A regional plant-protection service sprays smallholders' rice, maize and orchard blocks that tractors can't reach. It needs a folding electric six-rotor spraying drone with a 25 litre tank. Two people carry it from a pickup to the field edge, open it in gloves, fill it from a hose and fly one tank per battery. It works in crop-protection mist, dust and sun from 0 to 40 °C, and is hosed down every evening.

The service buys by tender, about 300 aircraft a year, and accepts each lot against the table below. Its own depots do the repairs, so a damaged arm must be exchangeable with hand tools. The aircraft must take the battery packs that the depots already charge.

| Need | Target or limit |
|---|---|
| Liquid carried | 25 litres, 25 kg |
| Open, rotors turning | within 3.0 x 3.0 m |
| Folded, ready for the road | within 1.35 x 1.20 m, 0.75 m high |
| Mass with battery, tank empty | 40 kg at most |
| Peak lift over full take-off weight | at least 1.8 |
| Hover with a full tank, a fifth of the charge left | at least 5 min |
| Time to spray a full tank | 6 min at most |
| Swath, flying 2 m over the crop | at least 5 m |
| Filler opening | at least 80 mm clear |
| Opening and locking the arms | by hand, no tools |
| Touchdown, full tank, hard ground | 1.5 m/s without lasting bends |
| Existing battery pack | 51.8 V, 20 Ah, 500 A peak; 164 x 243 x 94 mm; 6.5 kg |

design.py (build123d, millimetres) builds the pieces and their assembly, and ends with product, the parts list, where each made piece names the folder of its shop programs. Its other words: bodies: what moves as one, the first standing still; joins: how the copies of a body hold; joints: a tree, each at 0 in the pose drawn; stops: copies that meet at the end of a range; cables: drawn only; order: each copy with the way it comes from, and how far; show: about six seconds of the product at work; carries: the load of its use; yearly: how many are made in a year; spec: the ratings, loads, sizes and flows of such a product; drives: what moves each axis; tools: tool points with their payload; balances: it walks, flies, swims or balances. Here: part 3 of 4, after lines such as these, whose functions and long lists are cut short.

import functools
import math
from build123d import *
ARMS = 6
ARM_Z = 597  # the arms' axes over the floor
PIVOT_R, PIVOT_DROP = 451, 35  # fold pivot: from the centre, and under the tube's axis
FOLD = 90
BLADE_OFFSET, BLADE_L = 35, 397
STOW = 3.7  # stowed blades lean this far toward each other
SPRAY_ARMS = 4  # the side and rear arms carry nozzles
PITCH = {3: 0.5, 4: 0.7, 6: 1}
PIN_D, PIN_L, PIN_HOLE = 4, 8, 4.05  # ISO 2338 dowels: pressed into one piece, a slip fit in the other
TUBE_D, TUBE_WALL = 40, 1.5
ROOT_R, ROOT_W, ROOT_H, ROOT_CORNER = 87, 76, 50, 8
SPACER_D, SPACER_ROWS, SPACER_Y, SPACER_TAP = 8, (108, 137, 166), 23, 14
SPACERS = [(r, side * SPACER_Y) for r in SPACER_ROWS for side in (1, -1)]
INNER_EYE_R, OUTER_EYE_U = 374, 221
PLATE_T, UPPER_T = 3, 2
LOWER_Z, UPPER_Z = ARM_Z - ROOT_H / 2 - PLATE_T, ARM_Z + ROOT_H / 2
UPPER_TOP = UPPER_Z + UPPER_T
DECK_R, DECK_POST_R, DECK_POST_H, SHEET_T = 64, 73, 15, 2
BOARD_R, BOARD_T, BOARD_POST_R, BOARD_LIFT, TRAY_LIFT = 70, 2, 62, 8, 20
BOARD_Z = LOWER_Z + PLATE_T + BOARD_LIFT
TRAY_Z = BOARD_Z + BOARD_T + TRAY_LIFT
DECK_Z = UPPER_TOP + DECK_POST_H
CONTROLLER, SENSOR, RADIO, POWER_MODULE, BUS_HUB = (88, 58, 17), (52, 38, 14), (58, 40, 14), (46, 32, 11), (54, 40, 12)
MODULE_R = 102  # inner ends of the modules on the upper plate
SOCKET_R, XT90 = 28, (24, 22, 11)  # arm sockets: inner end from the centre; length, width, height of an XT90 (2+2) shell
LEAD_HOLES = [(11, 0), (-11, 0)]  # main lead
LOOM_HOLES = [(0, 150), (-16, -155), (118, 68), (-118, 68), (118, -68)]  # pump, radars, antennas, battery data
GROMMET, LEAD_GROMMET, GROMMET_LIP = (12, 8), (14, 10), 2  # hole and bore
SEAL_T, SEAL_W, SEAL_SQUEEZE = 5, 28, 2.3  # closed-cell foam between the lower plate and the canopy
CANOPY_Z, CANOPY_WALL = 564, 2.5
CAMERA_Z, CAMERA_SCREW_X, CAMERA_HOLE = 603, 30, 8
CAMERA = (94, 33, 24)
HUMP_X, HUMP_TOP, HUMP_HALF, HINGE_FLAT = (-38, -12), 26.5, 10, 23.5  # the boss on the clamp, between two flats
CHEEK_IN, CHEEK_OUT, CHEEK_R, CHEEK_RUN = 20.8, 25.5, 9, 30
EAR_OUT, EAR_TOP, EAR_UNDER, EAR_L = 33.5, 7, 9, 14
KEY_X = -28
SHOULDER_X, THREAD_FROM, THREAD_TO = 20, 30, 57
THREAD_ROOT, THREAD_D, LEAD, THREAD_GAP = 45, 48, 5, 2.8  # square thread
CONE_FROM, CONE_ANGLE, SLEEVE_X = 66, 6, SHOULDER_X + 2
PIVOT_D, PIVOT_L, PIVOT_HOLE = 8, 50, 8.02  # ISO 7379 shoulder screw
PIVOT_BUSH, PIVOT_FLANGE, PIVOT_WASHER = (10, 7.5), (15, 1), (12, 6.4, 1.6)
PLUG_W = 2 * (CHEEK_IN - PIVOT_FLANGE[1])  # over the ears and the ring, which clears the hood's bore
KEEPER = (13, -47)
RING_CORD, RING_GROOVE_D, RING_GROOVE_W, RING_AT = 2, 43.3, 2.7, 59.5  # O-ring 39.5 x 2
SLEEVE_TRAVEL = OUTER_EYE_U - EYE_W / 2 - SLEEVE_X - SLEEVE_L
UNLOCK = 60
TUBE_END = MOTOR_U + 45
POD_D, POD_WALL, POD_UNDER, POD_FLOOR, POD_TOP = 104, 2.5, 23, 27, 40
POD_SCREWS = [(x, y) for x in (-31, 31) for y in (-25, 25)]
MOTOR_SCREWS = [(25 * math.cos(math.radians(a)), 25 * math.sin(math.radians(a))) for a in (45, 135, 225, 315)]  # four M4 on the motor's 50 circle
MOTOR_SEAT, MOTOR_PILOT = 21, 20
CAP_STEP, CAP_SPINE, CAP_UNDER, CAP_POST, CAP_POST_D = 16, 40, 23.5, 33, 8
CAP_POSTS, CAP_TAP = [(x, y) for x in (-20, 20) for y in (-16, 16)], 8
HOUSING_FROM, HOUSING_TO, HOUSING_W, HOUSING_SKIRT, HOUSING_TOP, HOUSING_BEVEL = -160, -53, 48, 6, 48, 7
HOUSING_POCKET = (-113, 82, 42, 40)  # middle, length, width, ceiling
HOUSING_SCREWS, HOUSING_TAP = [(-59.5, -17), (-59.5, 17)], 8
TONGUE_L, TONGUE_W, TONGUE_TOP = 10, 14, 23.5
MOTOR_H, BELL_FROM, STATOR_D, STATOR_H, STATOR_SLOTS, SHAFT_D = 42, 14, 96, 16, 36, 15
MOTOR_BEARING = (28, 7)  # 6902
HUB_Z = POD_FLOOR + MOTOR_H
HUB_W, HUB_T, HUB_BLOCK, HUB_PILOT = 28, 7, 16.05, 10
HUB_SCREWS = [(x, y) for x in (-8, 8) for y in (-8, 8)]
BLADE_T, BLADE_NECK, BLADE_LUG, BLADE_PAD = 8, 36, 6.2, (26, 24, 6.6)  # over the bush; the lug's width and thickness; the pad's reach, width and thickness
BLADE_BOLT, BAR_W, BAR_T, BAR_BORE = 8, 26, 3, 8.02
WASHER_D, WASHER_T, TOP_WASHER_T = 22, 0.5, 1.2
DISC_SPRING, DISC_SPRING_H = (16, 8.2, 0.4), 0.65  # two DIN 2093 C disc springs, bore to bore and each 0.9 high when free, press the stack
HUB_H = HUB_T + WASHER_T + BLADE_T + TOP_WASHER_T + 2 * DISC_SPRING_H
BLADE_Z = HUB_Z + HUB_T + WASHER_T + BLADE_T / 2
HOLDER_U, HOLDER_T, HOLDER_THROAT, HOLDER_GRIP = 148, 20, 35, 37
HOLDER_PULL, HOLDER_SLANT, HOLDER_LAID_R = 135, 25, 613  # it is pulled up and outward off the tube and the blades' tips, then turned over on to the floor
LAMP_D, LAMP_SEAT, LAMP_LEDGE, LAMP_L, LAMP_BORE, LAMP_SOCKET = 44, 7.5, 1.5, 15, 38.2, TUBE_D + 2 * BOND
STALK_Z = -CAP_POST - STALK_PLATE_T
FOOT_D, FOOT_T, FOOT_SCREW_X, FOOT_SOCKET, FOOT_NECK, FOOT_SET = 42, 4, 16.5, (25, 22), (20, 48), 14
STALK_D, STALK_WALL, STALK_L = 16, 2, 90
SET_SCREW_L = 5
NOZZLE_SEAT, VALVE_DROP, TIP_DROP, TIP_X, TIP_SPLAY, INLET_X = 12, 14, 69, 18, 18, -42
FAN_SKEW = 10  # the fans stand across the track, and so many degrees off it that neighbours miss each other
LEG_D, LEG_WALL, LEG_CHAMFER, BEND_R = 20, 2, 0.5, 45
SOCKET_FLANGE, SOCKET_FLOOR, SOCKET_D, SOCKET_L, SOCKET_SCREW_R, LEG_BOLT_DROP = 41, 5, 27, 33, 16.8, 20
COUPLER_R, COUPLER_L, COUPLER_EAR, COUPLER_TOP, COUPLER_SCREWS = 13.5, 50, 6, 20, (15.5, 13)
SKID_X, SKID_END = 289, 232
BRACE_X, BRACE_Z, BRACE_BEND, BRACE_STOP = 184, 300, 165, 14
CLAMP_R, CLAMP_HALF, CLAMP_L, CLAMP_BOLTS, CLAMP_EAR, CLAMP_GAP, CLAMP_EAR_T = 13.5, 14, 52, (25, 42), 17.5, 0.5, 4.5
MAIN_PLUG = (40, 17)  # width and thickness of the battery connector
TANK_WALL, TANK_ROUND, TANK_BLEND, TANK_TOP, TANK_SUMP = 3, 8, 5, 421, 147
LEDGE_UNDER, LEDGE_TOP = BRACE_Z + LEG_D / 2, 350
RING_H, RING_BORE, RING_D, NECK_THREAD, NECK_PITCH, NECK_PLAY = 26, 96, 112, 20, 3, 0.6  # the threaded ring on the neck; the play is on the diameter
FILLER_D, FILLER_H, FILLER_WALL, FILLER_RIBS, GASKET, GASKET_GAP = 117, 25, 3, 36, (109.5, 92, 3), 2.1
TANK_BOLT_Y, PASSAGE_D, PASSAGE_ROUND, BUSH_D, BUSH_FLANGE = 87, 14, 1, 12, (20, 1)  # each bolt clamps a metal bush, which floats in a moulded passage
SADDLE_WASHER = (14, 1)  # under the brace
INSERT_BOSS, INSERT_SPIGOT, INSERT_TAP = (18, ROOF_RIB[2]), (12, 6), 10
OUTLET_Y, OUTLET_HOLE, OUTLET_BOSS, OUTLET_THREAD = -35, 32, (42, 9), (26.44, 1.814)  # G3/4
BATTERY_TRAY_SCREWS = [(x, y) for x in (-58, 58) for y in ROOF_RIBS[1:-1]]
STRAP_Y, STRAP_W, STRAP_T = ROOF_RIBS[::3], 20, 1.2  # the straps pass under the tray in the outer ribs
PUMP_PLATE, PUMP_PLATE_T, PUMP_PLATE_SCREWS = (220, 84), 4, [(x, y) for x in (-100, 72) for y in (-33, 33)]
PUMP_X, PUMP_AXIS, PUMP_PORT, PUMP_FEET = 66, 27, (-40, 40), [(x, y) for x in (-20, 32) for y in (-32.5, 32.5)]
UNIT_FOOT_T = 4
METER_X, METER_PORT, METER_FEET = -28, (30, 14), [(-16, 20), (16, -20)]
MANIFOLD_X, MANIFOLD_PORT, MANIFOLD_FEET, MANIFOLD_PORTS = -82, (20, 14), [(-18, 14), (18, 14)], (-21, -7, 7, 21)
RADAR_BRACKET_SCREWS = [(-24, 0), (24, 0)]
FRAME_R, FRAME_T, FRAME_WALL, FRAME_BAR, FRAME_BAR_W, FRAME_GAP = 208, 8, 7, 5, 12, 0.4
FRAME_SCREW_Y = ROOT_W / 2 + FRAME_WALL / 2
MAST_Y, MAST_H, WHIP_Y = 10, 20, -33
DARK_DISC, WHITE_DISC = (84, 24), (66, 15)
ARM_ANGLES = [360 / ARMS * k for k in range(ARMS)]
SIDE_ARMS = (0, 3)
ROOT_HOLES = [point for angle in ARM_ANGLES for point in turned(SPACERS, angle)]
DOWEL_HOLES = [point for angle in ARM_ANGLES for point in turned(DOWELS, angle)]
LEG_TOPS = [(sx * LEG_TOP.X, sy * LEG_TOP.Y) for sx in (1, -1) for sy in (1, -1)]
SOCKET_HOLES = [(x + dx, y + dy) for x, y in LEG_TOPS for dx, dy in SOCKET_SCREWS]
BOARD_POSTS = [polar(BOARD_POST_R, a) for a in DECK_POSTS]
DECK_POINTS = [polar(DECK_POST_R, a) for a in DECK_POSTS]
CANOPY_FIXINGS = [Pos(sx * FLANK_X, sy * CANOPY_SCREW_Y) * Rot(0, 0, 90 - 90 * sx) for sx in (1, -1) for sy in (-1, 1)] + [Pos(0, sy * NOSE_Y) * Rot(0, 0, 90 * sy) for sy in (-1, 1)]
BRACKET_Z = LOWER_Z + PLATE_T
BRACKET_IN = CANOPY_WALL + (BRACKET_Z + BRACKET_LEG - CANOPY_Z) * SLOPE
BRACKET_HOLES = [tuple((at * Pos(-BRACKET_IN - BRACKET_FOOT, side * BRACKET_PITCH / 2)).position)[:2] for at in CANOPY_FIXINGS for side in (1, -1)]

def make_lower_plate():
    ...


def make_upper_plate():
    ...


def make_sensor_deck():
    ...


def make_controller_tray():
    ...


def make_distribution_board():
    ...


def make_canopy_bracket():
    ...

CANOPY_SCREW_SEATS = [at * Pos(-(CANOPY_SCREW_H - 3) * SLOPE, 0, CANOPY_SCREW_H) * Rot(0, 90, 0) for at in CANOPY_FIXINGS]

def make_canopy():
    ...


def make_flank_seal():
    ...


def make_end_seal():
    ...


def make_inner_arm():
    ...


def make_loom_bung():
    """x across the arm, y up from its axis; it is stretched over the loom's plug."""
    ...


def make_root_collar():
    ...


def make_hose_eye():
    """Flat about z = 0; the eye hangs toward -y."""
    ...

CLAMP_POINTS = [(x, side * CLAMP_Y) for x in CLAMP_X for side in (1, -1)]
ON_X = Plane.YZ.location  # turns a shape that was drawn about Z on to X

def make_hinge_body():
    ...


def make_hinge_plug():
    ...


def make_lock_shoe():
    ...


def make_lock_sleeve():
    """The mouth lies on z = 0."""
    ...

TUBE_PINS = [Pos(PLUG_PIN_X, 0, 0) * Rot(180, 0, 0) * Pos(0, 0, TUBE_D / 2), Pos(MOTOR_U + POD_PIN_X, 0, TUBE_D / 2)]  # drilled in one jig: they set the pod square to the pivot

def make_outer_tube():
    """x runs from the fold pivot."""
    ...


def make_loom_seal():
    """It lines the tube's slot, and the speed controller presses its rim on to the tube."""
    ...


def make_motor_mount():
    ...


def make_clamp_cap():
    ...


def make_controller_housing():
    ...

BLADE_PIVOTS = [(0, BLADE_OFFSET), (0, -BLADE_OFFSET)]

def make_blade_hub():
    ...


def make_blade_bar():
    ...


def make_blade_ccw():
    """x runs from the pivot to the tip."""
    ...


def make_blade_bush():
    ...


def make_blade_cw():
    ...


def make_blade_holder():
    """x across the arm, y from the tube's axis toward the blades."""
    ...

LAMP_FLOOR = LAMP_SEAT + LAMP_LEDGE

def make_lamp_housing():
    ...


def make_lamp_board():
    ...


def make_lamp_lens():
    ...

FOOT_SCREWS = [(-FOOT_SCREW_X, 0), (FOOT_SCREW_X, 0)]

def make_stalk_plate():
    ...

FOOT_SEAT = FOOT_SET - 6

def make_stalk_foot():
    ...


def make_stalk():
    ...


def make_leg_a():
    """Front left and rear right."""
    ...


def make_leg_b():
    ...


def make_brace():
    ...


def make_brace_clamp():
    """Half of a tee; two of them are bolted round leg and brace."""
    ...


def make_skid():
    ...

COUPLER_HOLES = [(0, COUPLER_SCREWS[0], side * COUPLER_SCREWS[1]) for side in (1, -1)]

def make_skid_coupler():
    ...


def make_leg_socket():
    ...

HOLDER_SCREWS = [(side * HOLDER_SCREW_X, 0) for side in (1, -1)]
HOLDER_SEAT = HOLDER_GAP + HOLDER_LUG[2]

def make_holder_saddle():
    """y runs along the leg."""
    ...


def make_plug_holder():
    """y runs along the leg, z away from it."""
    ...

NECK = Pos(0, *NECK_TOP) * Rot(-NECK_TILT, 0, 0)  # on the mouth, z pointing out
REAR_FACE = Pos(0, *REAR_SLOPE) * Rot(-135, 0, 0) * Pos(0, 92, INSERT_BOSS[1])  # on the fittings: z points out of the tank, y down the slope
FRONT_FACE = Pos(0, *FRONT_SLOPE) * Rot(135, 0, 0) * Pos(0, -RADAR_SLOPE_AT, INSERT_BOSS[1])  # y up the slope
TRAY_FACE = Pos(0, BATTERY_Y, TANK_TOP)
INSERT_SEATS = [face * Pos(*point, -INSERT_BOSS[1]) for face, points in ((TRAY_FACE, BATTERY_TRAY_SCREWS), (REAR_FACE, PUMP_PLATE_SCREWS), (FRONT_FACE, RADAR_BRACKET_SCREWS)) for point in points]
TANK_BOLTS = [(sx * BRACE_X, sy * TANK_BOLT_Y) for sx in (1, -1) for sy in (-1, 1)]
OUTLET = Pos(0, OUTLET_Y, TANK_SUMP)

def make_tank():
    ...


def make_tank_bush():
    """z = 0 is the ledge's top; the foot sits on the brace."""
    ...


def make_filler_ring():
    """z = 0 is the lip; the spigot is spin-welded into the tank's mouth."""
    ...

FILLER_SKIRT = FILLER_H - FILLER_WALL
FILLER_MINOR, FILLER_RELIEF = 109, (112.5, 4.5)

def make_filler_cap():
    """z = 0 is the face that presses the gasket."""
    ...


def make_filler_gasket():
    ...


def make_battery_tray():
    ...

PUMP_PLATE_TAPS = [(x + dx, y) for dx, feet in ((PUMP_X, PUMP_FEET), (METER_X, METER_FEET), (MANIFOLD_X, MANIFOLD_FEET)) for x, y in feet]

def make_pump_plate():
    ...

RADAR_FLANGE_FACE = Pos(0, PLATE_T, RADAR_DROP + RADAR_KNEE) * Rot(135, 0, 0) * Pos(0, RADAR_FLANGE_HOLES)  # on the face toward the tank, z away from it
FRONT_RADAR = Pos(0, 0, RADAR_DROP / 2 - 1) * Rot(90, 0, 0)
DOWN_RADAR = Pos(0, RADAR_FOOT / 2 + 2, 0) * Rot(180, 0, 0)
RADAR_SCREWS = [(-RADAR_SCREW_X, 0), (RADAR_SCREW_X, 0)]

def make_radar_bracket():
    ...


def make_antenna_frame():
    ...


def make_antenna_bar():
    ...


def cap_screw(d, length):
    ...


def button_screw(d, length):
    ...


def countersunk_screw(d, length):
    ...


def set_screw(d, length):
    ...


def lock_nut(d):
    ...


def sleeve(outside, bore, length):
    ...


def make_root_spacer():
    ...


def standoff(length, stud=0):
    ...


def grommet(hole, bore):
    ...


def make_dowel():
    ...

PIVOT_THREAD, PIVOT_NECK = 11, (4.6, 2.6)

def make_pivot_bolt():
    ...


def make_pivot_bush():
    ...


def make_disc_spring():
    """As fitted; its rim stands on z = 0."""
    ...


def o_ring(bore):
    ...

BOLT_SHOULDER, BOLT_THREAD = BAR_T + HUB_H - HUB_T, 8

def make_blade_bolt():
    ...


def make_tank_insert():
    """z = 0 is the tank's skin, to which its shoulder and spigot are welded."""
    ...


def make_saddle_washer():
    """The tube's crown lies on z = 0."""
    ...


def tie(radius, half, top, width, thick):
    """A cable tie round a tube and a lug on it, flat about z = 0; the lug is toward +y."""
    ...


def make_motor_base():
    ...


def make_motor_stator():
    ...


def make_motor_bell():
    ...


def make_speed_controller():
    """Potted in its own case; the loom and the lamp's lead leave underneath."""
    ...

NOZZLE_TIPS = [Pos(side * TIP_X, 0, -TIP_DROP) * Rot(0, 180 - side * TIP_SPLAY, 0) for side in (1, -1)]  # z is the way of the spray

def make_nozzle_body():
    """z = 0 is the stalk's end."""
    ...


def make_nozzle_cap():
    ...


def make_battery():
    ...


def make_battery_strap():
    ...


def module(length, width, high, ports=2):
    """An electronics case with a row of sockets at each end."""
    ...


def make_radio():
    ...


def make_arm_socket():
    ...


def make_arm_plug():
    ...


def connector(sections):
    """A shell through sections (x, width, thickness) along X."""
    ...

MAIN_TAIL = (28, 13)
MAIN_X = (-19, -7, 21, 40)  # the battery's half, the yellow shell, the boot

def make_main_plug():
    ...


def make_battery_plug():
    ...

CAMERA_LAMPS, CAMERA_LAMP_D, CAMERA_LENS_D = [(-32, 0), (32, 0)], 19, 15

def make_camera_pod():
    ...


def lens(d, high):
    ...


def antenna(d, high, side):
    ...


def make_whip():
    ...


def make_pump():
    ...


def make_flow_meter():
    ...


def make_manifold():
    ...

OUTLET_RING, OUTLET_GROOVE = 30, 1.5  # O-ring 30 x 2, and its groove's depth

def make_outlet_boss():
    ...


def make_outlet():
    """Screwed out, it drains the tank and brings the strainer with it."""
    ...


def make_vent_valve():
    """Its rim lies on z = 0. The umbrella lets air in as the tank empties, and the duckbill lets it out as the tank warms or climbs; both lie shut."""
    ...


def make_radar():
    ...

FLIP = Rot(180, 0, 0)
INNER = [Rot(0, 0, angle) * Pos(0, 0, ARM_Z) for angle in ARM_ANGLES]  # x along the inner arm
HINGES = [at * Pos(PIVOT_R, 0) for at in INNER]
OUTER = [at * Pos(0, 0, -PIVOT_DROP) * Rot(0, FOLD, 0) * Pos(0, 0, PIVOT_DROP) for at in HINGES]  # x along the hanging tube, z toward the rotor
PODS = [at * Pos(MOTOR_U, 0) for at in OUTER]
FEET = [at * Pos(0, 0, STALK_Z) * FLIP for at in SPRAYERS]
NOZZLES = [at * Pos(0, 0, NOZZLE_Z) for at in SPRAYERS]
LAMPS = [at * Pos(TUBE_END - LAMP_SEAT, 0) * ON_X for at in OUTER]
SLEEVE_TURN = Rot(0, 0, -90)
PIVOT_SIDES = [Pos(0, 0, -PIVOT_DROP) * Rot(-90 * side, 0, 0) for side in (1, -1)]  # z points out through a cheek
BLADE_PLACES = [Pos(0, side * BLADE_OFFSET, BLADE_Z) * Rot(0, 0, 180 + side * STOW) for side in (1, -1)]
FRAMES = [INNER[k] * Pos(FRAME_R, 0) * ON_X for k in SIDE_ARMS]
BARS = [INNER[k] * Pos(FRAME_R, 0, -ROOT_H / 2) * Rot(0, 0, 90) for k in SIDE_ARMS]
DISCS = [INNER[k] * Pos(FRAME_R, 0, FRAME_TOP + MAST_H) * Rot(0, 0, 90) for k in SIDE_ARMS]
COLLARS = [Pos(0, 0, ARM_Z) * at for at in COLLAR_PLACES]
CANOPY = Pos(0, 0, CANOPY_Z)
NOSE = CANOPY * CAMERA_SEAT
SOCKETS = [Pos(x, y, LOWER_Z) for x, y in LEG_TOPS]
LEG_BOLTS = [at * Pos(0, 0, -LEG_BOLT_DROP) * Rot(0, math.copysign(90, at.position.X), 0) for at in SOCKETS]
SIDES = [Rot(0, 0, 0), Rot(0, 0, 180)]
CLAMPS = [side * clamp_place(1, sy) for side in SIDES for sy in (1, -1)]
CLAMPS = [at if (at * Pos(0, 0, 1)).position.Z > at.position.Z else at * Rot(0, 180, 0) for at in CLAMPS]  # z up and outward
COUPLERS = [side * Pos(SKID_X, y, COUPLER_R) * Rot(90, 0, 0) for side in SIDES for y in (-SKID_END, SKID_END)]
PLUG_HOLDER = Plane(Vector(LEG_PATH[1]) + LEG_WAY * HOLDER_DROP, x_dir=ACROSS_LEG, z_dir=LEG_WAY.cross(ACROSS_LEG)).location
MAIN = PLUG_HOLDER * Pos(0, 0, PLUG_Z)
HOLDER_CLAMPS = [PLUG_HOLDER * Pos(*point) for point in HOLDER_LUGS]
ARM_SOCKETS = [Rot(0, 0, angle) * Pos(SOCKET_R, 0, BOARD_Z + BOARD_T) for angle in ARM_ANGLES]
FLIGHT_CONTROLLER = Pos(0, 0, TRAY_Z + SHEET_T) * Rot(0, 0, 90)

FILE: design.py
INERTIAL_UNIT = Pos(0, 0, DECK_Z + SHEET_T) * Rot(0, 0, 90)
ON_PLATE = {name: Rot(0, 0, angle) * Pos(MODULE_R + size[0] / 2, 0, UPPER_TOP) for name, angle, size in (("radio", 270, RADIO), ("hub", 90, BUS_HUB), ("power", 120, POWER_MODULE))}
BATTERY_TRAY = TRAY_FACE
PACK = BATTERY_TRAY * Pos(0, 0, SHEET_T)
PUMP_DECK = REAR_FACE * Pos(0, 0, PUMP_PLATE_T)
PUMP, METER, MANIFOLD = [PUMP_DECK * Pos(x, 0) for x in (PUMP_X, METER_X, MANIFOLD_X)]
RADAR_BRACKET = FRONT_FACE * RADAR_FLANGE_FACE.inverse()
RADARS = [RADAR_BRACKET * FRONT_RADAR, RADAR_BRACKET * DOWN_RADAR]
FILLER = NECK * Pos(0, 0, GASKET_GAP)
UNDER_LEGS = [k for k, hole in enumerate(ROOT_HOLES) if any(math.dist(hole, top) < 1 for top in LEG_TOPS)]


def at_points(points, z=0, flip=False):
    return [Pos(*point[:2], z) * Rot(180 * flip, 0, 0) for point in points]


def each(frames, *places):
    return [frame * place for frame in frames for place in places]


def copies(piece, places):
    return [place * piece for place in places]


if __name__ == "__main__":
    assembly = Compound(children=[
        Pos(0, 0, LOWER_Z) * make_lower_plate(),  # Lower plate-1
        Pos(0, 0, UPPER_Z) * make_upper_plate(),  # Upper plate-1
        *copies(make_inner_arm(), INNER),  # Inner arm
        *copies(make_root_collar(), COLLARS),  # Root collar
        *copies(make_loom_bung(), each(INNER, Pos(ROOT_R + 1, 0) * ON_X)),  # Loom bung
        *copies(make_dowel(), at_points(DOWEL_HOLES, LOWER_Z)),  # Arm dowel
        *copies(make_root_spacer(), at_points(ROOT_HOLES, ARM_Z)),  # Root spacer
        *copies(cap_screw(4, 12), at_points(ROOT_HOLES, UPPER_TOP)),  # Upper root screw
        *copies(cap_screw(4, 12), at_points([hole for k, hole in enumerate(ROOT_HOLES) if k not in UNDER_LEGS], LOWER_Z, True)),  # Lower root screw
        *copies(grommet(*GROMMET), at_points(LOOM_HOLES, LOWER_Z)),  # Grommet
        *copies(grommet(*LEAD_GROMMET), at_points(LEAD_HOLES, LOWER_Z)),  # Lead grommet
        *copies(make_flank_seal(), each(SIDES, Pos(0, 0, BRACKET_Z), Pos(0, 0, BRACKET_Z + SEAL_T) * FLIP)),  # Flank seal
        *copies(make_end_seal(), each(SIDES, Pos(0, 0, BRACKET_Z))),  # End seal
        *copies(make_canopy_bracket(), each(CANOPY_FIXINGS, Pos(-BRACKET_IN, 0, BRACKET_Z) * Rot(0, 0, 180))),  # Canopy bracket
        *copies(cap_screw(3, 6), at_points(BRACKET_HOLES + BOARD_POSTS, LOWER_Z, True)),  # Lower plate screw
        CANOPY * make_canopy(),  # Canopy-1
        *copies(button_screw(3, 8), each([CANOPY], *CANOPY_SCREW_SEATS)),  # Canopy screw
        NOSE * make_camera_pod(),  # Camera pod-1
        NOSE * Pos(0, 0, CAMERA[2] - 6) * lens(CAMERA_LENS_D, 5),  # Camera lens-1
        *copies(lens(CAMERA_LAMP_D, 3.5), each([NOSE], *at_points(CAMERA_LAMPS, CAMERA[2] - 3))),  # Head lamp
        *copies(button_screw(3, 8), each([NOSE], *at_points([(CAMERA_SCREW_X, 0), (-CAMERA_SCREW_X, 0)], -CANOPY_WALL, True))),  # Camera screw

        *copies(standoff(BOARD_LIFT), at_points(BOARD_POSTS, LOWER_Z + PLATE_T)),  # Board post
        Pos(0, 0, BOARD_Z) * make_distribution_board(),  # Distribution board-1
        *copies(make_arm_socket(), ARM_SOCKETS),  # Arm socket
        *copies(make_arm_plug(), each(ARM_SOCKETS, Pos(XT90[0], 0))),  # Arm plug
        *copies(standoff(TRAY_LIFT, 6), at_points(BOARD_POSTS, BOARD_Z + BOARD_T)),  # Tray post
        Pos(0, 0, TRAY_Z) * make_controller_tray(),  # Controller tray-1
        FLIGHT_CONTROLLER * module(*CONTROLLER, 4),  # Flight controller-1
        *copies(standoff(DECK_POST_H), at_points(DECK_POINTS, UPPER_TOP)),  # Deck post
        Pos(0, 0, DECK_Z) * make_sensor_deck(),  # Sensor deck-1
        *copies(cap_screw(3, 6), at_points(BOARD_POSTS, TRAY_Z + SHEET_T) + at_points(DECK_POINTS, UPPER_Z, True) + at_points(DECK_POINTS, DECK_Z + SHEET_T)),  # Post screw
        INERTIAL_UNIT * module(*SENSOR),  # Inertial unit-1
        ON_PLATE["radio"] * make_radio(),  # Radio-1
        ON_PLATE["hub"] * module(*BUS_HUB, 3),  # Bus hub-1
        ON_PLATE["power"] * module(*POWER_MODULE),  # Power module-1

        *copies(make_antenna_frame(), FRAMES),  # Antenna frame
        *copies(make_antenna_bar(), BARS),  # Antenna bar
        *copies(cap_screw(3, 12), each(BARS, *at_points([(FRAME_SCREW_Y, 0), (-FRAME_SCREW_Y, 0)], -FRAME_BAR, True))),  # Frame screw
        *copies(sleeve(6, 3.2, MAST_H), each(DISCS, *at_points([(MAST_Y, 0), (-MAST_Y, 0)], -MAST_H))),  # Antenna mast
        *copies(countersunk_screw(3, 35), each(DISCS, *at_points([(MAST_Y, 0), (-MAST_Y, 0)], -MAST_H - FRAME_WALL, True))),  # Mast screw
        DISCS[0] * antenna(*WHITE_DISC, 1),  # White antenna-1
        DISCS[1] * antenna(*DARK_DISC, -1),  # Dark antenna-1
        BARS[0] * Pos(WHIP_Y, 0, -FRAME_BAR) * make_whip(),  # Whip antenna-1

        *copies(make_hose_eye(), each(INNER, Pos(INNER_EYE_R, 0) * ON_X) + each(OUTER, Pos(OUTER_EYE_U, 0) * ON_X)),  # Hose eye
        *copies(make_hinge_body(), HINGES),  # Hinge body
        *copies(cap_screw(4, 16), each(HINGES, *at_points(CLAMP_POINTS, EAR_TOP))),  # Hinge screw
        *copies(button_screw(4, 10), each(HINGES, Pos(KEY_X, 0, HUMP_TOP))),  # Key screw
        *copies(make_pivot_bolt(), each(HINGES, PIVOT_SIDES[1] * Pos(0, 0, CHEEK_OUT))),  # Pivot bolt
        *copies(sleeve(*PIVOT_WASHER), each(HINGES, PIVOT_SIDES[0] * Pos(0, 0, CHEEK_OUT))),  # Pivot washer
        *copies(lock_nut(6), each(HINGES, PIVOT_SIDES[0] * Pos(0, 0, CHEEK_OUT + PIVOT_WASHER[2]))),  # Pivot nut
        *copies(make_hinge_plug(), OUTER),  # Hinge plug
        *copies(make_pivot_bush(), each(OUTER, *[side * Pos(0, 0, PLUG_W / 2) for side in PIVOT_SIDES])),  # Pivot bush
        *copies(make_lock_shoe(), OUTER),  # Lock shoe
        *copies(make_dowel(), each(OUTER, TUBE_PINS[0] * Pos(0, 0, 2 - PIN_L))),  # Plug pin

        *copies(button_screw(4, 40), each(OUTER, Pos(KEEPER[0], -PLUG_W / 2, KEEPER[1]) * Rot(90, 0, 0))),  # Hose keeper
        *copies(make_lock_sleeve(), each(OUTER, Pos(SLEEVE_X, 0) * ON_X * SLEEVE_TURN)),  # Lock sleeve
        *copies(o_ring(TUBE_D - 0.5), each(OUTER, Pos(SLEEVE_X + RING_AT, 0) * ON_X)),  # Sleeve ring
        *copies(make_outer_tube(), OUTER),  # Outer tube
        *copies(make_blade_holder(), each(OUTER, Pos(HOLDER_U, 0) * ON_X)),  # Blade holder

        *copies(make_motor_mount(), PODS),  # Motor mount
        *copies(make_dowel(), each(OUTER, TUBE_PINS[1] * Pos(0, 0, -2.5))),  # Pod pin
        *copies(make_loom_seal(), PODS),  # Loom seal
        *copies(make_clamp_cap(), PODS),  # Clamp cap
        *copies(make_stalk_plate(), each(PODS, Pos(0, 0, STALK_Z))),  # Stalk plate
        *copies(cap_screw(4, 25), each(PODS, *at_points(POD_SCREWS, -CAP_STEP, True))),  # Pod screw
        *copies(cap_screw(3, 10), each(PODS, *at_points(CAP_POSTS, STALK_Z, True))),  # Stalk plate screw
        *copies(make_controller_housing(), PODS),  # Controller housing
        *copies(make_speed_controller(), each(PODS, Pos(HOUSING_POCKET[0], 0, HOUSING_POCKET[3]))),  # Speed controller
        *copies(cap_screw(3, 10), each(PODS, *at_points(HOUSING_SCREWS, POD_UNDER, True))),  # Housing screw
        *copies(tie(TUBE_D / 2, TONGUE_W / 2, TONGUE_TOP, 7.6, 1.4), each(PODS, Pos(HOUSING_FROM - TONGUE_L + 4, 0) * ON_X)),  # Housing band
        *copies(make_motor_base(), each(PODS, Pos(0, 0, POD_FLOOR))),  # Motor base
        *copies(make_motor_stator(), each(PODS, Pos(0, 0, POD_FLOOR))),  # Motor stator
        *copies(sleeve(MOTOR_BEARING[0], SHAFT_D, MOTOR_BEARING[1]), each(PODS, Pos(0, 0, POD_FLOOR + 1), Pos(0, 0, POD_FLOOR + 22))),  # Motor bearing
        *copies(make_motor_bell(), each(PODS, Pos(0, 0, POD_FLOOR))),  # Motor bell
        *copies(cap_screw(4, 12), each(PODS, *at_points(MOTOR_SCREWS, MOTOR_SEAT, True))),  # Motor screw
        *copies(make_blade_hub(), each(PODS, Pos(0, 0, HUB_Z))),  # Blade hub
        *copies(make_blade_bar(), each(PODS, Pos(0, 0, HUB_Z + HUB_H))),  # Blade bar
        *copies(button_screw(4, 30), each(PODS, *at_points(HUB_SCREWS, HUB_Z + HUB_H + BAR_T))),  # Hub screw
        *copies(make_blade_bolt(), each(PODS, *at_points(BLADE_PIVOTS, HUB_Z + HUB_H + BAR_T))),  # Blade bolt
        *copies(sleeve(WASHER_D, BLADE_BOLT + 0.2, WASHER_T), each(PODS, *at_points(BLADE_PIVOTS, HUB_Z + HUB_T))),  # Friction washer
        *copies(sleeve(WASHER_D, BLADE_BOLT + 0.2, TOP_WASHER_T), each(PODS, *at_points(BLADE_PIVOTS, BLADE_Z + BLADE_T / 2))),  # Top washer
        *copies(make_disc_spring(), each(PODS, *at_points(BLADE_PIVOTS, HUB_Z + HUB_H - 2 * DISC_SPRING_H), *at_points(BLADE_PIVOTS, HUB_Z + HUB_H, True))),  # Disc spring
        *copies(make_blade_ccw(), each(PODS[1::2], *BLADE_PLACES)),  # Blade CCW
        *copies(make_blade_cw(), each(PODS[0::2], *BLADE_PLACES)),  # Blade CW
        *copies(make_blade_bush(), each(PODS, *BLADE_PLACES)),  # Blade bush
        *copies(make_lamp_housing(), LAMPS),  # Lamp housing
        *copies(make_lamp_board(), each(LAMPS, Pos(0, 0, LAMP_FLOOR))),  # Lamp board
        *copies(make_lamp_lens(), each(LAMPS, Pos(0, 0, LAMP_L))),  # Lamp lens

        *copies(make_stalk_foot(), FEET),  # Stalk foot
        *copies(cap_screw(3, 8), each(FEET, *at_points(FOOT_SCREWS, FOOT_T))),  # Foot screw
        *copies(make_stalk(), each(FEET, Pos(0, 0, FOOT_SEAT))),  # Stalk
        *copies(set_screw(4, SET_SCREW_L), each(FEET, Pos(0, -STALK_D / 2 - SET_SCREW_L, FOOT_SET) * Rot(90, 0, 0))),  # Stalk set screw
        *copies(set_screw(4, SET_SCREW_L), each(NOZZLES, Pos(0, STALK_D / 2 + SET_SCREW_L, NOZZLE_SEAT / 2) * Rot(-90, 0, 0))),  # Nozzle set screw
        *copies(make_nozzle_body(), NOZZLES),  # Nozzle body
        *copies(make_nozzle_cap(), [at * tip * Rot(0, 0, angle + 90 + FAN_SKEW) for at, angle in zip(NOZZLES, ARM_ANGLES) for tip in NOZZLE_TIPS]),  # Nozzle cap

        *copies(make_leg_socket(), SOCKETS),  # Leg socket
        *copies(countersunk_screw(3, 8), at_points(SOCKET_HOLES, LOWER_Z + PLATE_T)),  # Socket screw
        *copies(cap_screw(4, 16), each(SOCKETS, Pos(0, 0, -SOCKET_FLOOR) * FLIP)),  # Socket centre screw
        *copies(make_leg_a(), SIDES),  # Leg A
        *copies(make_leg_b(), SIDES),  # Leg B
        *copies(cap_screw(4, 35), each(LEG_BOLTS, Pos(0, 0, SOCKET_D / 2)) + each(CLAMPS, *[Pos(0, y, CLAMP_R) for y in CLAMP_BOLTS])),  # Gear bolt
        *copies(lock_nut(4), each(LEG_BOLTS, Pos(0, 0, -SOCKET_D / 2) * FLIP) + each(CLAMPS, *[Pos(0, y, -CLAMP_R) * FLIP for y in CLAMP_BOLTS])),  # Gear nut
        *copies(make_skid(), each(SIDES, Pos(SKID_X, 0, COUPLER_R) * Rot(90, 0, 0))),  # Skid
        *copies(make_skid_coupler(), COUPLERS),  # Skid coupler
        *copies(cap_screw(3, 12), each(COUPLERS, *[Pos(hole) * Pos(COUPLER_EAR, 0) * Rot(0, 90, 0) for hole in COUPLER_HOLES])),  # Coupler screw
        *copies(make_brace(), SIDES),  # Brace
        *copies(make_brace_clamp(), each(CLAMPS, Rot(0, 0, 0), Rot(0, 180, 0))),  # Brace clamp
        *copies(cap_screw(3, 14), each(CLAMPS, Pos(0, -CLAMP_EAR, CLAMP_EAR_T))),  # Ear screw
        *copies(lock_nut(3), each(CLAMPS, Pos(0, -CLAMP_EAR, -CLAMP_EAR_T) * FLIP)),  # Ear nut
        PLUG_HOLDER * make_plug_holder(),  # Plug holder-1
        *copies(make_holder_saddle(), each(HOLDER_CLAMPS, FLIP)),  # Holder saddle
        *copies(cap_screw(3, 16), each(HOLDER_CLAMPS, *at_points(HOLDER_SCREWS, HOLDER_SEAT))),  # Holder screw
        *copies(lock_nut(3), each(HOLDER_CLAMPS, *at_points(HOLDER_SCREWS, -HOLDER_SEAT, True))),  # Holder nut
        MAIN * make_main_plug(),  # Main plug-1
        MAIN * connector([(MAIN_X[2], MAIN_PLUG[0] - 2, MAIN_PLUG[1]), (MAIN_X[3], *MAIN_TAIL)]),  # Plug boot-1
        MAIN * make_battery_plug(),  # Battery plug-1

        Pos(0, 0, 0) * make_tank(),  # Tank-1
        *copies(make_tank_bush(), at_points(TANK_BOLTS, LEDGE_TOP)),  # Tank bush
        *copies(button_screw(6, 70), at_points(TANK_BOLTS, LEDGE_TOP + BUSH_FLANGE[1])),  # Tank bolt
        *copies(make_saddle_washer(), at_points(TANK_BOLTS, BRACE_Z - LEG_D / 2, True)),  # Saddle washer
        *copies(lock_nut(6), at_points(TANK_BOLTS, BRACE_Z - LEG_D / 2 - SADDLE_WASHER[1], True)),  # Tank nut
        *copies(make_tank_insert(), INSERT_SEATS),  # Tank insert
        *copies(button_screw(4, 10), each([BATTERY_TRAY], *at_points(BATTERY_TRAY_SCREWS, SHEET_T)) + each([PUMP_DECK], *at_points(PUMP_PLATE_SCREWS)) + each([FRONT_FACE], *at_points(RADAR_BRACKET_SCREWS, PLATE_T))),  # Insert screw
        NECK * make_filler_ring(),  # Filler ring-1
        FILLER * Pos(0, 0, -GASKET[2]) * make_filler_gasket(),  # Filler gasket-1
        FILLER * make_filler_cap(),  # Filler cap-1
        FILLER * make_vent_valve(),  # Vent valve-1
        OUTLET * make_outlet_boss(),  # Outlet boss-1
        OUTLET * Pos(0, 0, -OUTLET_BOSS[1] - OUTLET_GROOVE / 2) * o_ring(OUTLET_RING),  # Outlet ring-1
        OUTLET * make_outlet(),  # Tank outlet-1
        PUMP_DECK * Pos(0, 0, -PUMP_PLATE_T) * make_pump_plate(),  # Pump plate-1
        PUMP * make_pump(),  # Pump-1
        METER * make_flow_meter(),  # Flow meter-1
        MANIFOLD * make_manifold(),  # Manifold-1
        *copies(cap_screw(4, 8), each([PUMP_DECK], *at_points(PUMP_PLATE_TAPS, UNIT_FOOT_T))),  # Pump screw
        RADAR_BRACKET * make_radar_bracket(),  # Radar bracket-1
        *copies(make_radar(), RADARS),  # Radar
        *copies(cap_screw(3, 6), each(RADARS, *at_points(RADAR_SCREWS, PLATE_T))),  # Radar screw
        BATTERY_TRAY * make_battery_tray(),  # Battery tray-1
        PACK * make_battery(),  # Battery-1
        *copies(make_battery_strap(), [BATTERY_TRAY * Pos(0, y) for y in STRAP_Y]),  # Battery strap
    ])


# ================================================================ product
def spot(frame, *point):
    return [round(v, 3) for v in (frame * Pos(*point or (0, 0, 0))).position]


def way(frame, *direction):
    return [round(v, 5) for v in ((frame * Pos(*direction)).position - frame.position).normalized()]


def named(piece, count=1, group=0):
    """The names of one group of copies, where each group has count of them."""
    return [f"{piece}-{group * count + n + 1}" for n in range(count)]


def made(material, finish, **more):
    return {"material": material, "finish": finish, **more}


def unit(name, material, finish, grams, threads=(), **more):
    return {"bought": name, "material": material, "finish": finish, "grams": grams, **({"threads": list(threads)} if threads else {}), **more}


def thread(d, start, end, male=False, pitch=None):
    return {"male": male, "d": d, "pitch": pitch or PITCH[d], "from": list(start), "to": list(end)}


def screw(name, finish="stainless steel"):
    return {"bought": name, "finish": finish}


ALU, SHEET_ALU, NYLON, BLACK, CARBON, PLASTIC, DARK_STEEL = "aluminium 6061-T6", "aluminium 5052-H32", "PA6-GF30", "#1d1d1f anodised", "#171716 anodised", "#1e1e20 plastic", "blackened steel"
WHITE, FOAM = "#f3f3f3 plastic", "#262626 foam"
MOTOR, NOZZLE, FPV = "brushless outrunner motor 9616, 100 KV, 14S, 80 A peak", "twin flat-fan spray nozzle 110-02 with turnable caps and anti-drip valve, 6 mm push-in", "FPV camera with two LED lamps, 12 V 8 W"
MAIN_CONNECTOR = "anti-spark battery connector 250 A, 500 A peak, keyed, with four signal pins, aircraft side"
PIECES = {
    "Lower plate": made(ALU, CARBON), "Upper plate": made(ALU, CARBON), "Sensor deck": made(SHEET_ALU, CARBON), "Controller tray": made(SHEET_ALU, CARBON),
    "Inner arm": made("aluminium A356", "#171716 paint"), "Root collar": made("rubber EPDM", "black rubber"), "Canopy bracket": made("aluminium 6063-T6", BLACK), "Canopy": made("ASA", "#ee1216 plastic"),
    "Distribution board": made("FR4", "green"), "Lamp board": made("FR4", "white"), "Antenna frame": made(ALU, BLACK), "Antenna bar": made(ALU, BLACK),
    "Hose eye": made("PA6", PLASTIC), "Hinge body": made(ALU, BLACK), "Hinge plug": made(ALU, BLACK), "Lock sleeve": made(ALU, BLACK), "Outer tube": made(ALU, CARBON),
    "Blade holder": made("foam", FOAM), "Motor mount": made(ALU, BLACK), "Clamp cap": made(ALU, BLACK), "Stalk plate": made(ALU, BLACK), "Controller housing": made(ALU, BLACK),
    "Blade hub": made("aluminium 7075-T6", BLACK), "Blade bar": made("aluminium 7075-T6", BLACK), "Blade CCW": made("PPS-GF40", "#242424 plastic"), "Blade CW": made("PPS-GF40", "#242424 plastic"),
    "Lamp housing": made(ALU, BLACK), "Lamp lens": made("PC", "#45e04a plastic"), "Stalk foot": made(ALU, BLACK), "Stalk": made(ALU, CARBON),
    "Leg socket": made(ALU, BLACK), "Leg A": made("aluminium 7075-T6", BLACK), "Leg B": made("aluminium 7075-T6", BLACK), "Skid": made("aluminium 7075-T6", BLACK), "Skid coupler": made(ALU, BLACK),
    "Brace": made("aluminium 7075-T6", BLACK), "Brace clamp": made(NYLON, PLASTIC), "Plug holder": made("PA12", PLASTIC),
    "Tank": made("HDPE", WHITE), "Tank bush": made(ALU, "plain aluminium"), "Filler ring": made("HDPE", WHITE, threads=[thread(RING_D, (0, 0, -NECK_PITCH), (0, 0, -NECK_THREAD), True, NECK_PITCH)]),
    "Filler cap": made("PP", "#d8262c plastic", threads=[thread(RING_D, (0, 0, -FILLER_SKIRT), (0, 0, -GASKET[2] - FILLER_RELIEF[1]), pitch=NECK_PITCH)]), "Filler gasket": made("foam", FOAM),
    "Pump plate": made(ALU, BLACK), "Radar bracket": made(SHEET_ALU, BLACK), "Battery tray": made(SHEET_ALU, BLACK),
    "Blade bush": made("phosphor bronze", "bronze"), "Lock shoe": made(NYLON, PLASTIC), "Loom seal": made("rubber EPDM", "black rubber"), "Loom bung": made("foam", FOAM), "Flank seal": made("foam", FOAM), "End seal": made("foam", FOAM), "Holder saddle": made("PA12", PLASTIC),

    "Upper root screw": screw("ISO4762 M4x12"), "Lower root screw": screw("ISO4762 M4x12"), "Lower plate screw": screw("ISO4762 M3x6"), "Canopy screw": screw("ISO7380 M3x8"), "Camera screw": screw("ISO7380 M3x8"),
    "Post screw": screw("ISO4762 M3x6"), "Frame screw": screw("ISO4762 M3x12"), "Mast screw": screw("ISO10642 M3x35"), "Hinge screw": screw("ISO4762 M4x16"), "Key screw": screw("ISO7380 M4x10", DARK_STEEL),
    "Pivot washer": screw("ISO7089 M6"), "Pivot nut": screw("ISO7040 M6", DARK_STEEL), "Hose keeper": screw("ISO7380 M4x40"), "Pod screw": screw("ISO4762 M4x25"), "Stalk plate screw": screw("ISO4762 M3x10"), "Housing screw": screw("ISO4762 M3x10"),
    "Motor screw": screw("ISO4762 M4x12"), "Hub screw": screw("ISO7380 M4x30", DARK_STEEL), "Foot screw": screw("ISO4762 M3x8"), "Stalk set screw": screw("ISO4026 M4x5"), "Nozzle set screw": screw("ISO4026 M4x5"),
    "Socket screw": screw("ISO10642 M3x8"),
    "Socket centre screw": screw("ISO4762 M4x16"), "Gear bolt": screw("ISO4762 M4x35"), "Gear nut": screw("ISO10511 M4"), "Coupler screw": screw("ISO4762 M3x12"), "Ear screw": screw("ISO4762 M3x14", DARK_STEEL),
    "Ear nut": screw("ISO10511 M3", DARK_STEEL), "Tank bolt": screw("ISO7380 M6x70", DARK_STEEL), "Tank nut": screw("ISO7040 M6", DARK_STEEL), "Insert screw": screw("ISO7380 M4x10"), "Pump screw": screw("ISO4762 M4x8"),
    "Radar screw": screw("ISO4762 M3x6"), "Sleeve ring": {"bought": "ORING 39.5x2"}, "Outlet ring": {"bought": "ORING 30x2", "material": "rubber EPDM"}, "Holder screw": screw("ISO4762 M3x16"), "Holder nut": screw("ISO10511 M3"),
    "Arm dowel": screw("ISO2338 4x8"), "Plug pin": screw("ISO2338 4x8"), "Pod pin": screw("ISO2338 4x8"),

    "Root spacer": unit("aluminium round spacer M4 x 50, threaded both ends, outside 8", "aluminium", "plain aluminium", 5.8, [thread(4, (0, 0, s * ROOT_H / 2), (0, 0, s * (ROOT_H / 2 - SPACER_TAP))) for s in (1, -1)]),
    "Board post": unit("hexagon standoff M3 x 8, female-female, 5.5 across flats, brass", "brass", "brass", 1.4, [thread(3, (0, 0, z), (0, 0, BOARD_LIFT / 2)) for z in (0, BOARD_LIFT)]),
    "Deck post": unit("hexagon standoff M3 x 15, female-female, 5.5 across flats, brass", "brass", "nickel", 2.6, [thread(3, (0, 0, z), (0, 0, DECK_POST_H / 2)) for z in (0, DECK_POST_H)]),
    "Tray post": unit("male-female hexagon standoff M3 x 20 + 6, 5.5 across flats, brass", "brass", "brass", 4.45, [thread(3, (0, 0, -0.75), (0, 0, -6), True), thread(3, (0, 0, TRAY_LIFT), (0, 0, TRAY_LIFT - 6))]),
    "Antenna mast": unit("aluminium round spacer M3 x 20, plain, outside 6", "aluminium", BLACK, 1.1),
    "Grommet": unit("rubber grommet for a 12 mm hole, 12 x 8, 3 mm panel", "rubber", "black rubber", 1, flexible=True),
    "Lead grommet": unit("rubber grommet for a 14 mm hole, 14 x 10, 3 mm panel", "rubber", "black rubber", 1.2, flexible=True),
    "Pivot bolt": unit("shoulder screw 8 x 50, M6, ISO 7379, 12.9", "alloy steel 12.9", "nickel", 27, [thread(6, (0, 0, -PIVOT_L - PIVOT_NECK[1]), (0, 0, -PIVOT_L - PIVOT_THREAD), True)]),
    "Pivot bush": unit("flanged plain bush 8 x 10 x 7.5, flange 15, plastic", "filled pa6 with solid lubricant", "dark grey plastic", 0.45),
    "Disc spring": unit("disc spring DIN 2093 C, 16 x 8.2 x 0.4, 154 N", "stainless spring steel 301", "stainless steel", 0.47, flexible=True),
    "Blade bolt": unit("low-head shoulder screw 8 x 14, M6, 12.9", "steel", "nickel", 9.9, [thread(6, (0, 0, -BOLT_SHOULDER), (0, 0, -BOLT_SHOULDER - BOLT_THREAD), True)]),
    "Friction washer": unit("acetal thrust washer 8.2 x 22 x 0.5", "acetal (POM)", PLASTIC, 0.25), "Top washer": unit("stainless shim washer 8.2 x 22 x 1.2", "stainless steel", "stainless steel", 3.1),
    "Vent valve": unit("two-way umbrella and duckbill valve 14 mm for a 4 mm hole in a 3 mm wall, opens at 5 mbar inward and 10 mbar outward", "rubber", "black rubber", 0.2),
    "Tank insert": unit("blind spin-weld tank fitting 18 x 8 with a moulded-in stainless M4 thread", "HDPE", WHITE, 4.2, [thread(4, (0, 0, INSERT_BOSS[1]), (0, 0, INSERT_BOSS[1] - INSERT_TAP))]),
    "Saddle washer": unit("saddle washer M6 for 20 mm tube, aluminium", "aluminium", BLACK, 0.6),
    "Housing band": unit("cable tie 7.6 x 200, nylon, 540 N", "pa66", "#8a8a8a plastic", 3, flexible=True),
    "Battery strap": unit("hook-and-loop battery strap 20 x 600", "fabric", "#202022 fabric", 14, flexible=True),
    "Motor base": unit(MOTOR, "aluminium", BLACK, 60, [thread(4, (x, y, 0), (x, y, 6)) for x, y in MOTOR_SCREWS]),
    "Motor stator": unit(MOTOR, "copper on silicon steel", "copper", 440), "Motor bearing": unit(MOTOR, "steel", "steel", 16),
    "Motor bell": unit(MOTOR, "aluminium and steel", "#232325 anodised", 270, [thread(4, (x, y, MOTOR_H), (x, y, MOTOR_H - 11)) for x, y in HUB_SCREWS]),
    "Speed controller": unit("sensorless FOC speed controller 14S, 80 A, 120 A peak, potted, IP67, with a socket for a 5 V lamp", "aluminium and epoxy", BLACK, 105),
    "Nozzle body": unit(NOZZLE, "acetal (POM)", PLASTIC, 48, [thread(4, (0, STALK_D / 2, NOZZLE_SEAT / 2), (0, STALK_D / 2 + SET_SCREW_L, NOZZLE_SEAT / 2))]),
    "Nozzle cap": unit(NOZZLE, "acetal (POM)", "#1fc02a plastic", 6),
    "Camera pod": unit(FPV, "ABS", "#232325 plastic", 70, [thread(3, (x, 0, 0), (x, 0, 8)) for x in (CAMERA_SCREW_X, -CAMERA_SCREW_X)]),
    "Camera lens": unit(FPV, "glass", "#3a3d44 plastic", 2), "Head lamp": unit(FPV, "PC", "#fffdf0 plastic", 1),
    "Arm socket": unit("XT90 (2+2) board socket, 90 A, two signal pins", "PA6", "#f2b81c plastic", 9), "Arm plug": unit("XT90 (2+2) cable plug, 90 A, two signal pins", "PA6", "#f2b81c plastic", 8),
    "Main plug": unit(MAIN_CONNECTOR, "PA6", "#eaa81e plastic", 34), "Plug boot": unit(MAIN_CONNECTOR, "PA6", PLASTIC, 6), "Battery plug": unit("anti-spark battery connector 250 A, 500 A peak, keyed, with four signal pins, battery side", "PA6", PLASTIC, 22),
    "Flight controller": unit("agricultural flight controller module, 5 V 5 W", "aluminium", "#d9dadc paint", 95), "Inertial unit": unit("inertial sensor module, 5 V 1 W", "aluminium", "#d9dadc paint", 35),
    "Radio": unit("control and video radio module with fan, 12 V 8 W", "aluminium", BLACK, 55), "Bus hub": unit("CAN bus hub module, 12 V 1 W", "ABS", PLASTIC, 30), "Power module": unit("power module 14S to 12 V and 5 V, 40 W, fused", "aluminium", BLACK, 35),
    "White antenna": unit("GNSS antenna and receiver, 5 V", "ABS", "#f0f0f0 plastic", 45, [thread(3, (x, 0, 0), (x, 0, 10)) for x in (MAST_Y, -MAST_Y)]),
    "Dark antenna": unit("RTK GNSS antenna and receiver with compass, 5 V", "ABS", "#3b3b3d plastic", 85, [thread(3, (x, 0, 0), (x, 0, 10)) for x in (MAST_Y, -MAST_Y)]),
    "Whip antenna": unit("whip antenna 2.4 GHz, M4 stud", "TPE", PLASTIC, 5, [thread(4, (0, 0, 0), (0, 0, FRAME_BAR - 0.5), True)]),
    "Outlet boss": unit("spin-weld tank fitting G3/4 female", "HDPE", WHITE, 8, [thread(OUTLET_THREAD[0], (0, 0, -OUTLET_BOSS[1]), (0, 0, TANK_WALL), pitch=OUTLET_THREAD[1])]),
    "Tank outlet": unit("screw-in tank outlet G3/4 with strainer and swivel 10.5 mm barb", "PP", PLASTIC, 28, [thread(OUTLET_THREAD[0], (0, 0, -OUTLET_BOSS[1]), (0, 0, TANK_WALL), True, OUTLET_THREAD[1])]),
    "Pump": unit("brushless diaphragm pump 44-61 V 60 W, 5 L/min, 3.5 bar, IP67", NYLON, PLASTIC, 388),
    "Flow meter": unit("turbine flow meter 0.3-6 L/min, 5 V, 8 mm push-in", "acetal (POM)", PLASTIC, 35), "Manifold": unit("push-in manifold, 8 mm to four 6 mm", "acetal (POM)", PLASTIC, 35),
    "Radar": unit("24 GHz radar module, 12 V 2 W, IP67", "ABS", PLASTIC, 70),
    "Battery": unit("smart lithium polymer battery 14S 51.8 V 20000 mAh 25C, with protection, thermistor, current sensor, CAN port and charge display", "lithium cells in ABS", "#2b2b2d plastic", 6500),
}
for title, entry in PIECES.items():
    if "bought" not in entry:
        entry["folder"] = title.lower().replace(" ", "_")


def blades_of(k):
    return named("Blade CCW" if k % 2 else "Blade CW", 2, k // 2)


def sprayer_of(k):
    return [name for piece, count in (("Stalk foot", 1), ("Foot screw", 2), ("Stalk", 1), ("Stalk set screw", 1), ("Nozzle body", 1), ("Nozzle set screw", 1), ("Nozzle cap", 2)) for name in named(piece, count, k)] * (k < SPRAY_ARMS)


OPEN_BLADE = 90 + STOW
LOCK_TURNS = (THREAD_TO - SLEEVE_X) / LEAD
HOLDER_WAY = (math.sin(math.radians(HOLDER_SLANT)), 0, math.cos(math.radians(HOLDER_SLANT)))
HOLDER_SWING_Z = (ARM_Z - PIVOT_DROP - HOLDER_U - HOLDER_PULL * HOLDER_WAY[2]) / 2
bodies, joints, stops, drives, joins = {"frame": ["Lower plate-1"]}, [], [], [], []
for k, (hinge, outer, pod) in enumerate(zip(HINGES, OUTER, PODS)):
    n = k + 1
    group = lambda *pieces: [name for piece, count in pieces for name in named(piece, count, k)]
    bodies[f"arm {n}"] = group(("Outer tube", 1), ("Hinge plug", 1), ("Pivot bush", 2), ("Lock shoe", 1), ("Plug pin", 1), ("Pod pin", 1), ("Loom seal", 1), ("Hose keeper", 1), ("Motor mount", 1), ("Clamp cap", 1), ("Stalk plate", 1), ("Pod screw", 4), ("Stalk plate screw", 4), ("Controller housing", 1), ("Speed controller", 1), ("Housing screw", 2),
                               ("Housing band", 1), ("Motor base", 1), ("Motor stator", 1), ("Motor bearing", 2), ("Motor screw", 4), ("Lamp housing", 1), ("Lamp board", 1), ("Lamp lens", 1)) + [f"Hose eye-{ARMS + n}"] + sprayer_of(k)
    bodies[f"sleeve {n}"] = group(("Lock sleeve", 1), ("Sleeve ring", 1))
    bodies[f"rotor {n}"] = group(("Motor bell", 1), ("Blade hub", 1), ("Blade bar", 1), ("Hub screw", 4), ("Blade bolt", 2), ("Friction washer", 2), ("Top washer", 2), ("Disc spring", 4))
    bodies[f"holder {n}"] = group(("Blade holder", 1))
    laid_aside = {f"holder {n}.slide": HOLDER_PULL, f"holder {n}.turn": 180}
    unlocked = {**laid_aside, f"lock {n}.slide": UNLOCK}
    raised = {**unlocked, f"fold {n}": FOLD}
    joints += [
        # The sleeve holds the arm only when it is raised; folded, its weight keeps it on the plug's heel
        {"name": f"fold {n}", "type": "hinge", "on": "frame", "moves": f"arm {n}", "at": spot(hinge, 0, 0, -PIVOT_DROP), "axis": way(hinge, 0, -1, 0), "range": [0, FOLD], "after": unlocked, "holds_by": [f"Lock sleeve-{n}", f"Hinge body-{n}"]},
        # The sleeve slides freely on the tube, and on a raised arm its last seven turns are a screw on the hood's thread
        {"name": f"lock {n}", "type": "turn-slide", "on": f"arm {n}", "moves": f"sleeve {n}", "at": spot(outer, SLEEVE_X + RING_AT, 0, 0), "axis": way(outer, 1, 0, 0), "range": [0, SLEEVE_TRAVEL], "after": laid_aside, "holds_by": [f"Sleeve ring-{n}", f"Outer tube-{n}"]},
        {"name": f"rotor {n}", "type": "hinge", "on": f"arm {n}", "moves": f"rotor {n}", "at": spot(pod, 0, 0, POD_FLOOR + BELL_FROM), "axis": way(pod, 0, 0, 1 if k % 2 else -1), "after": {**raised, f"blade {n}a": OPEN_BLADE, f"blade {n}b": OPEN_BLADE}},
        {"name": f"holder {n}", "type": "turn-slide", "on": "frame", "moves": f"holder {n}", "at": spot(INNER[k], HOLDER_LAID_R, 0, HOLDER_SWING_Z - ARM_Z), "axis": way(INNER[k], *HOLDER_WAY), "about": way(INNER[k], 0, 1, 0),
         "range": {"slide": [0, HOLDER_PULL], "turn": [0, 180]}, "after": {f"holder {n}.slide": HOLDER_PULL}, "loose": True}]
    stops += [{"joint": f"fold {n}", "at": 0, "between": [f"Hinge plug-{n}", f"Hinge body-{n}"]}, {"joint": f"fold {n}", "at": FOLD, "between": [f"Outer tube-{n}", f"Hinge body-{n}"]}]
    for j, (letter, side, blade) in enumerate(zip("ab", (1, -1), blades_of(k))):
        bodies[f"blade {n}{letter}"] = [blade, f"Blade bush-{2 * k + j + 1}"]
        joins += [[blade, f"Blade bush-{2 * k + j + 1}", "overmould"], [f"Pivot bush-{2 * k + j + 1}", f"Hinge plug-{n}", "press"], [f"Arm dowel-{2 * k + j + 1}", "Lower plate-1", "press"]]
        joints.append({"name": f"blade {n}{letter}", "type": "hinge", "on": f"rotor {n}", "moves": f"blade {n}{letter}", "at": spot(pod, 0, side * BLADE_OFFSET, BLADE_Z), "axis": way(pod, 0, 0, -side),
                       "range": [0, 2 * OPEN_BLADE], "after": raised, "holds_by": [f"Friction washer-{2 * k + j + 1}", f"Blade bush-{2 * k + j + 1}"]})
    drives.append({"joint": f"rotor {n}", "by": [f"Motor stator-{n}", f"Motor bell-{n}"], "rated": 3.8, "peak": 7.6, "speed": 4300 * 6, "brake": False})  # 0.095 N m an ampere, 40 and 80 A
    joins += [[f"{a}-{n}", f"{b}-{n}", how] for a, b, how in (
        ("Root collar", "Inner arm", "press"), ("Hose eye", "Inner arm", "glue"), ("Hinge body", "Inner arm", "clamp"), ("Hinge plug", "Outer tube", "glue"), ("Motor mount", "Outer tube", "clamp"), ("Clamp cap", "Outer tube", "clamp"),
        ("Loom bung", "Inner arm", "press"), ("Lock shoe", "Outer tube", "glue"), ("Plug pin", "Hinge plug", "press"), ("Pod pin", "Motor mount", "press"),
        ("Speed controller", "Controller housing", "glue"), ("Housing band", "Outer tube", "tie"), ("Lamp housing", "Outer tube", "glue"), ("Lamp board", "Lamp housing", "glue"), ("Lamp lens", "Lamp housing", "glue"), ("Arm plug", "Arm socket", "press"))]
    joins += [[f"Hose eye-{ARMS + n}", f"Outer tube-{n}", "glue"], [f"Arm socket-{n}", "Distribution board-1", "solder"], *[[name, f"Inner arm-{n}", "glue"] for name in named("Root spacer", len(SPACERS), k)]]

# Every screw without a locking nut is set with thread locker
CLAMPED_LEGS = ["Leg A-1", "Leg B-2", "Leg A-2", "Leg B-1"]
for k, leg in enumerate(CLAMPED_LEGS):
    joins += [[f"Skid coupler-{k + 1}", leg, "clamp"], [f"Skid coupler-{k + 1}", f"Skid-{k // 2 + 1}", "clamp"], *[[half, leg, "clamp"] for half in named("Brace clamp", 2, k)]]
joins += [[name, "Tank-1", "weld"] for name in named("Tank insert", len(INSERT_SEATS))]
joins += [[f"{name}-1", "Upper plate-1", "glue"] for name in ("Radio", "Bus hub", "Power module")]  # on foam tape, as are the flight controller and the inertial unit
GROMMETS, SEALS = named("Grommet", len(LOOM_HOLES)) + named("Lead grommet", len(LEAD_HOLES)), named("Flank seal", 4) + named("End seal", 2)
joins += [[name, "Lower plate-1", "snap"] for name in GROMMETS] + [[name, "Lower plate-1", "glue"] for name in SEALS]
joins += [[name, "Leg A-1", "clamp"] for name in ("Plug holder-1", *named("Holder saddle", 2))]
joins += [[name, "Battery-1", "tie"] for name in named("Battery strap", 2)]  # the straps close by hook and loop
joins += [[f"Antenna frame-{j + 1}", f"Inner arm-{k + 1}", "clamp"] for j, k in enumerate(SIDE_ARMS)]
joins += [["Flight controller-1", "Controller tray-1", "glue"], ["Inertial unit-1", "Sensor deck-1", "glue"], ["Outlet boss-1", "Tank-1", "weld"], ["Filler ring-1", "Tank-1", "weld"], ["Filler gasket-1", "Filler cap-1", "press"],
          ["Vent valve-1", "Filler cap-1", "snap"], ["Main plug-1", "Plug holder-1", "glue"], ["Battery plug-1", "Main plug-1", "press"]]  # the battery's plug pulls out of its sprung contacts by hand
bodies["filler cap"] = ["Filler cap-1", "Filler gasket-1", "Vent valve-1"]
joints.append({"name": "filler", "type": "screw", "on": "frame", "moves": "filler cap", "at": spot(NECK), "axis": way(NECK, 0, 0, 1), "pitch": NECK_PITCH, "range": [0, 2520], "comes_out": True})

# ---------------------------------------------------------------- order of assembly
WORLD = Pos(0, 0, 0)


def put(names, frame, direction, travel):
    return {"put": [names] if isinstance(names, str) else list(names), "from": way(frame, *direction), "travel": travel}


def first(*names):
    return {"put": list(names)}


def aside(name, *steps):
    return {"group": name, "steps": list(steps)}


def wound(*names):
    return {"put": list(names), "in_place": "wound"}


UP, DOWN, OUT, IN, LEFT, RIGHT = (0, 0, 1), (0, 0, -1), (1, 0, 0), (-1, 0, 0), (0, 1, 0), (0, -1, 0)

def inner_arm_steps(k):
    n, at = k + 1, INNER[k]
    return [first(f"Inner arm-{n}"), put(named("Root spacer", len(SPACERS), k), at, UP, 55), put(f"Root collar-{n}", at, OUT, 290), put(f"Hose eye-{n}", at, OUT, 90), put(f"Hinge body-{n}", at, OUT, 70),
            put(f"Key screw-{n}", at, UP, 15), put(named("Hinge screw", 4, k), at, UP, 40)]


def arm_steps(k):
    """An arm is built whole on the bench, where its loom is drawn through tube, hinge and root; it goes on to the hub with its plug."""
    n, at = k + 1, OUTER[k]
    steps = [
        *[aside(blade, first(bush), put(blade, at, UP, 15)) for blade, bush in zip(blades_of(k), named("Blade bush", 2, k))],
        aside(f"controller {n}", first(f"Controller housing-{n}"), put(f"Speed controller-{n}", at, DOWN, 40)),
        aside(f"pod {n}", first(f"Motor mount-{n}"), put(f"Pod pin-{n}", at, DOWN, 30), put([f"Motor base-{n}", f"Motor stator-{n}", f"Motor bell-{n}", *named("Motor bearing", 2, k)], at, UP, 20), put(named("Motor screw", 4, k), at, DOWN, 30),
              put(f"@controller {n}", at, UP, 70), put(named("Housing screw", 2, k), at, DOWN, 35), put(f"Blade hub-{n}", at, UP, 10), put(named("Friction washer", 2, k), at, UP, 15),
              *[put(f"@{blade}", at, UP, 30) for blade in blades_of(k)[::-1 if k % 2 else 1]], put(named("Top washer", 2, k), at, UP, 15), *[put(named("Disc spring", 2, 2 * k + layer), at, UP, 15) for layer in range(2)],
              put(f"Blade bar-{n}", at, UP, 15), put(named("Hub screw", 4, k), at, UP, 35), put(named("Blade bolt", 2, k), at, UP, 25)),
        aside(f"sleeve {n}", first(f"Lock sleeve-{n}"), put(f"Sleeve ring-{n}", at, OUT, 10)),
        aside(f"lamp {n}", first(f"Lamp housing-{n}"), put(f"Lamp board-{n}", at, OUT, 15), put(f"Lamp lens-{n}", at, OUT, 15))]
    build = [first(f"Outer tube-{n}"), put(f"Hinge plug-{n}", at, IN, 70), put(f"Lock shoe-{n}", at, DOWN, 20), put(f"Plug pin-{n}", at, DOWN, 15), put(f"Pivot bush-{2 * k + 1}", at, LEFT, 10), put(f"Pivot bush-{2 * k + 2}", at, RIGHT, 10),
             put(f"@sleeve {n}", at, OUT, TUBE_END), put(f"Hose eye-{ARMS + n}", at, OUT, 300), put(f"Loom seal-{n}", at, UP, 15), put(f"@pod {n}", at, UP, 30), put(f"Clamp cap-{n}", at, DOWN, 45),
             put(named("Pod screw", 4, k), at, DOWN, 45), put(f"Stalk plate-{n}", at, DOWN, 15), put(named("Stalk plate screw", 4, k), at, DOWN, 15), wound(f"Housing band-{n}"), put(f"@lamp {n}", at, OUT, 20)]
    if k < SPRAY_ARMS:
        build += [put(f"Stalk foot-{n}", at, DOWN, 15), put(named("Foot screw", 2, k), at, DOWN, 55), put(f"Stalk-{n}", at, DOWN, 45), put(f"Stalk set screw-{n}", at, LEFT, 25),
                  put([f"Nozzle body-{n}", *named("Nozzle cap", 2, k)], at, DOWN, 20), put(f"Nozzle set screw-{n}", at, LEFT, 25)]
    fold = [put(f"@outer arm {n}", at, UP, 300), put(f"Pivot bolt-{n}", at, RIGHT, 70), put(f"Pivot washer-{n}", at, LEFT, 15), put(f"Pivot nut-{n}", at, LEFT, 15), put(f"Hose keeper-{n}", at, RIGHT, 55)]
    return steps + [aside(f"outer arm {n}", *build), aside(f"arm {n}", *inner_arm_steps(k), *fold, put(f"Loom bung-{n}", INNER[k], IN, 20)), put(f"@arm {n}", WORLD, UP, 90)]
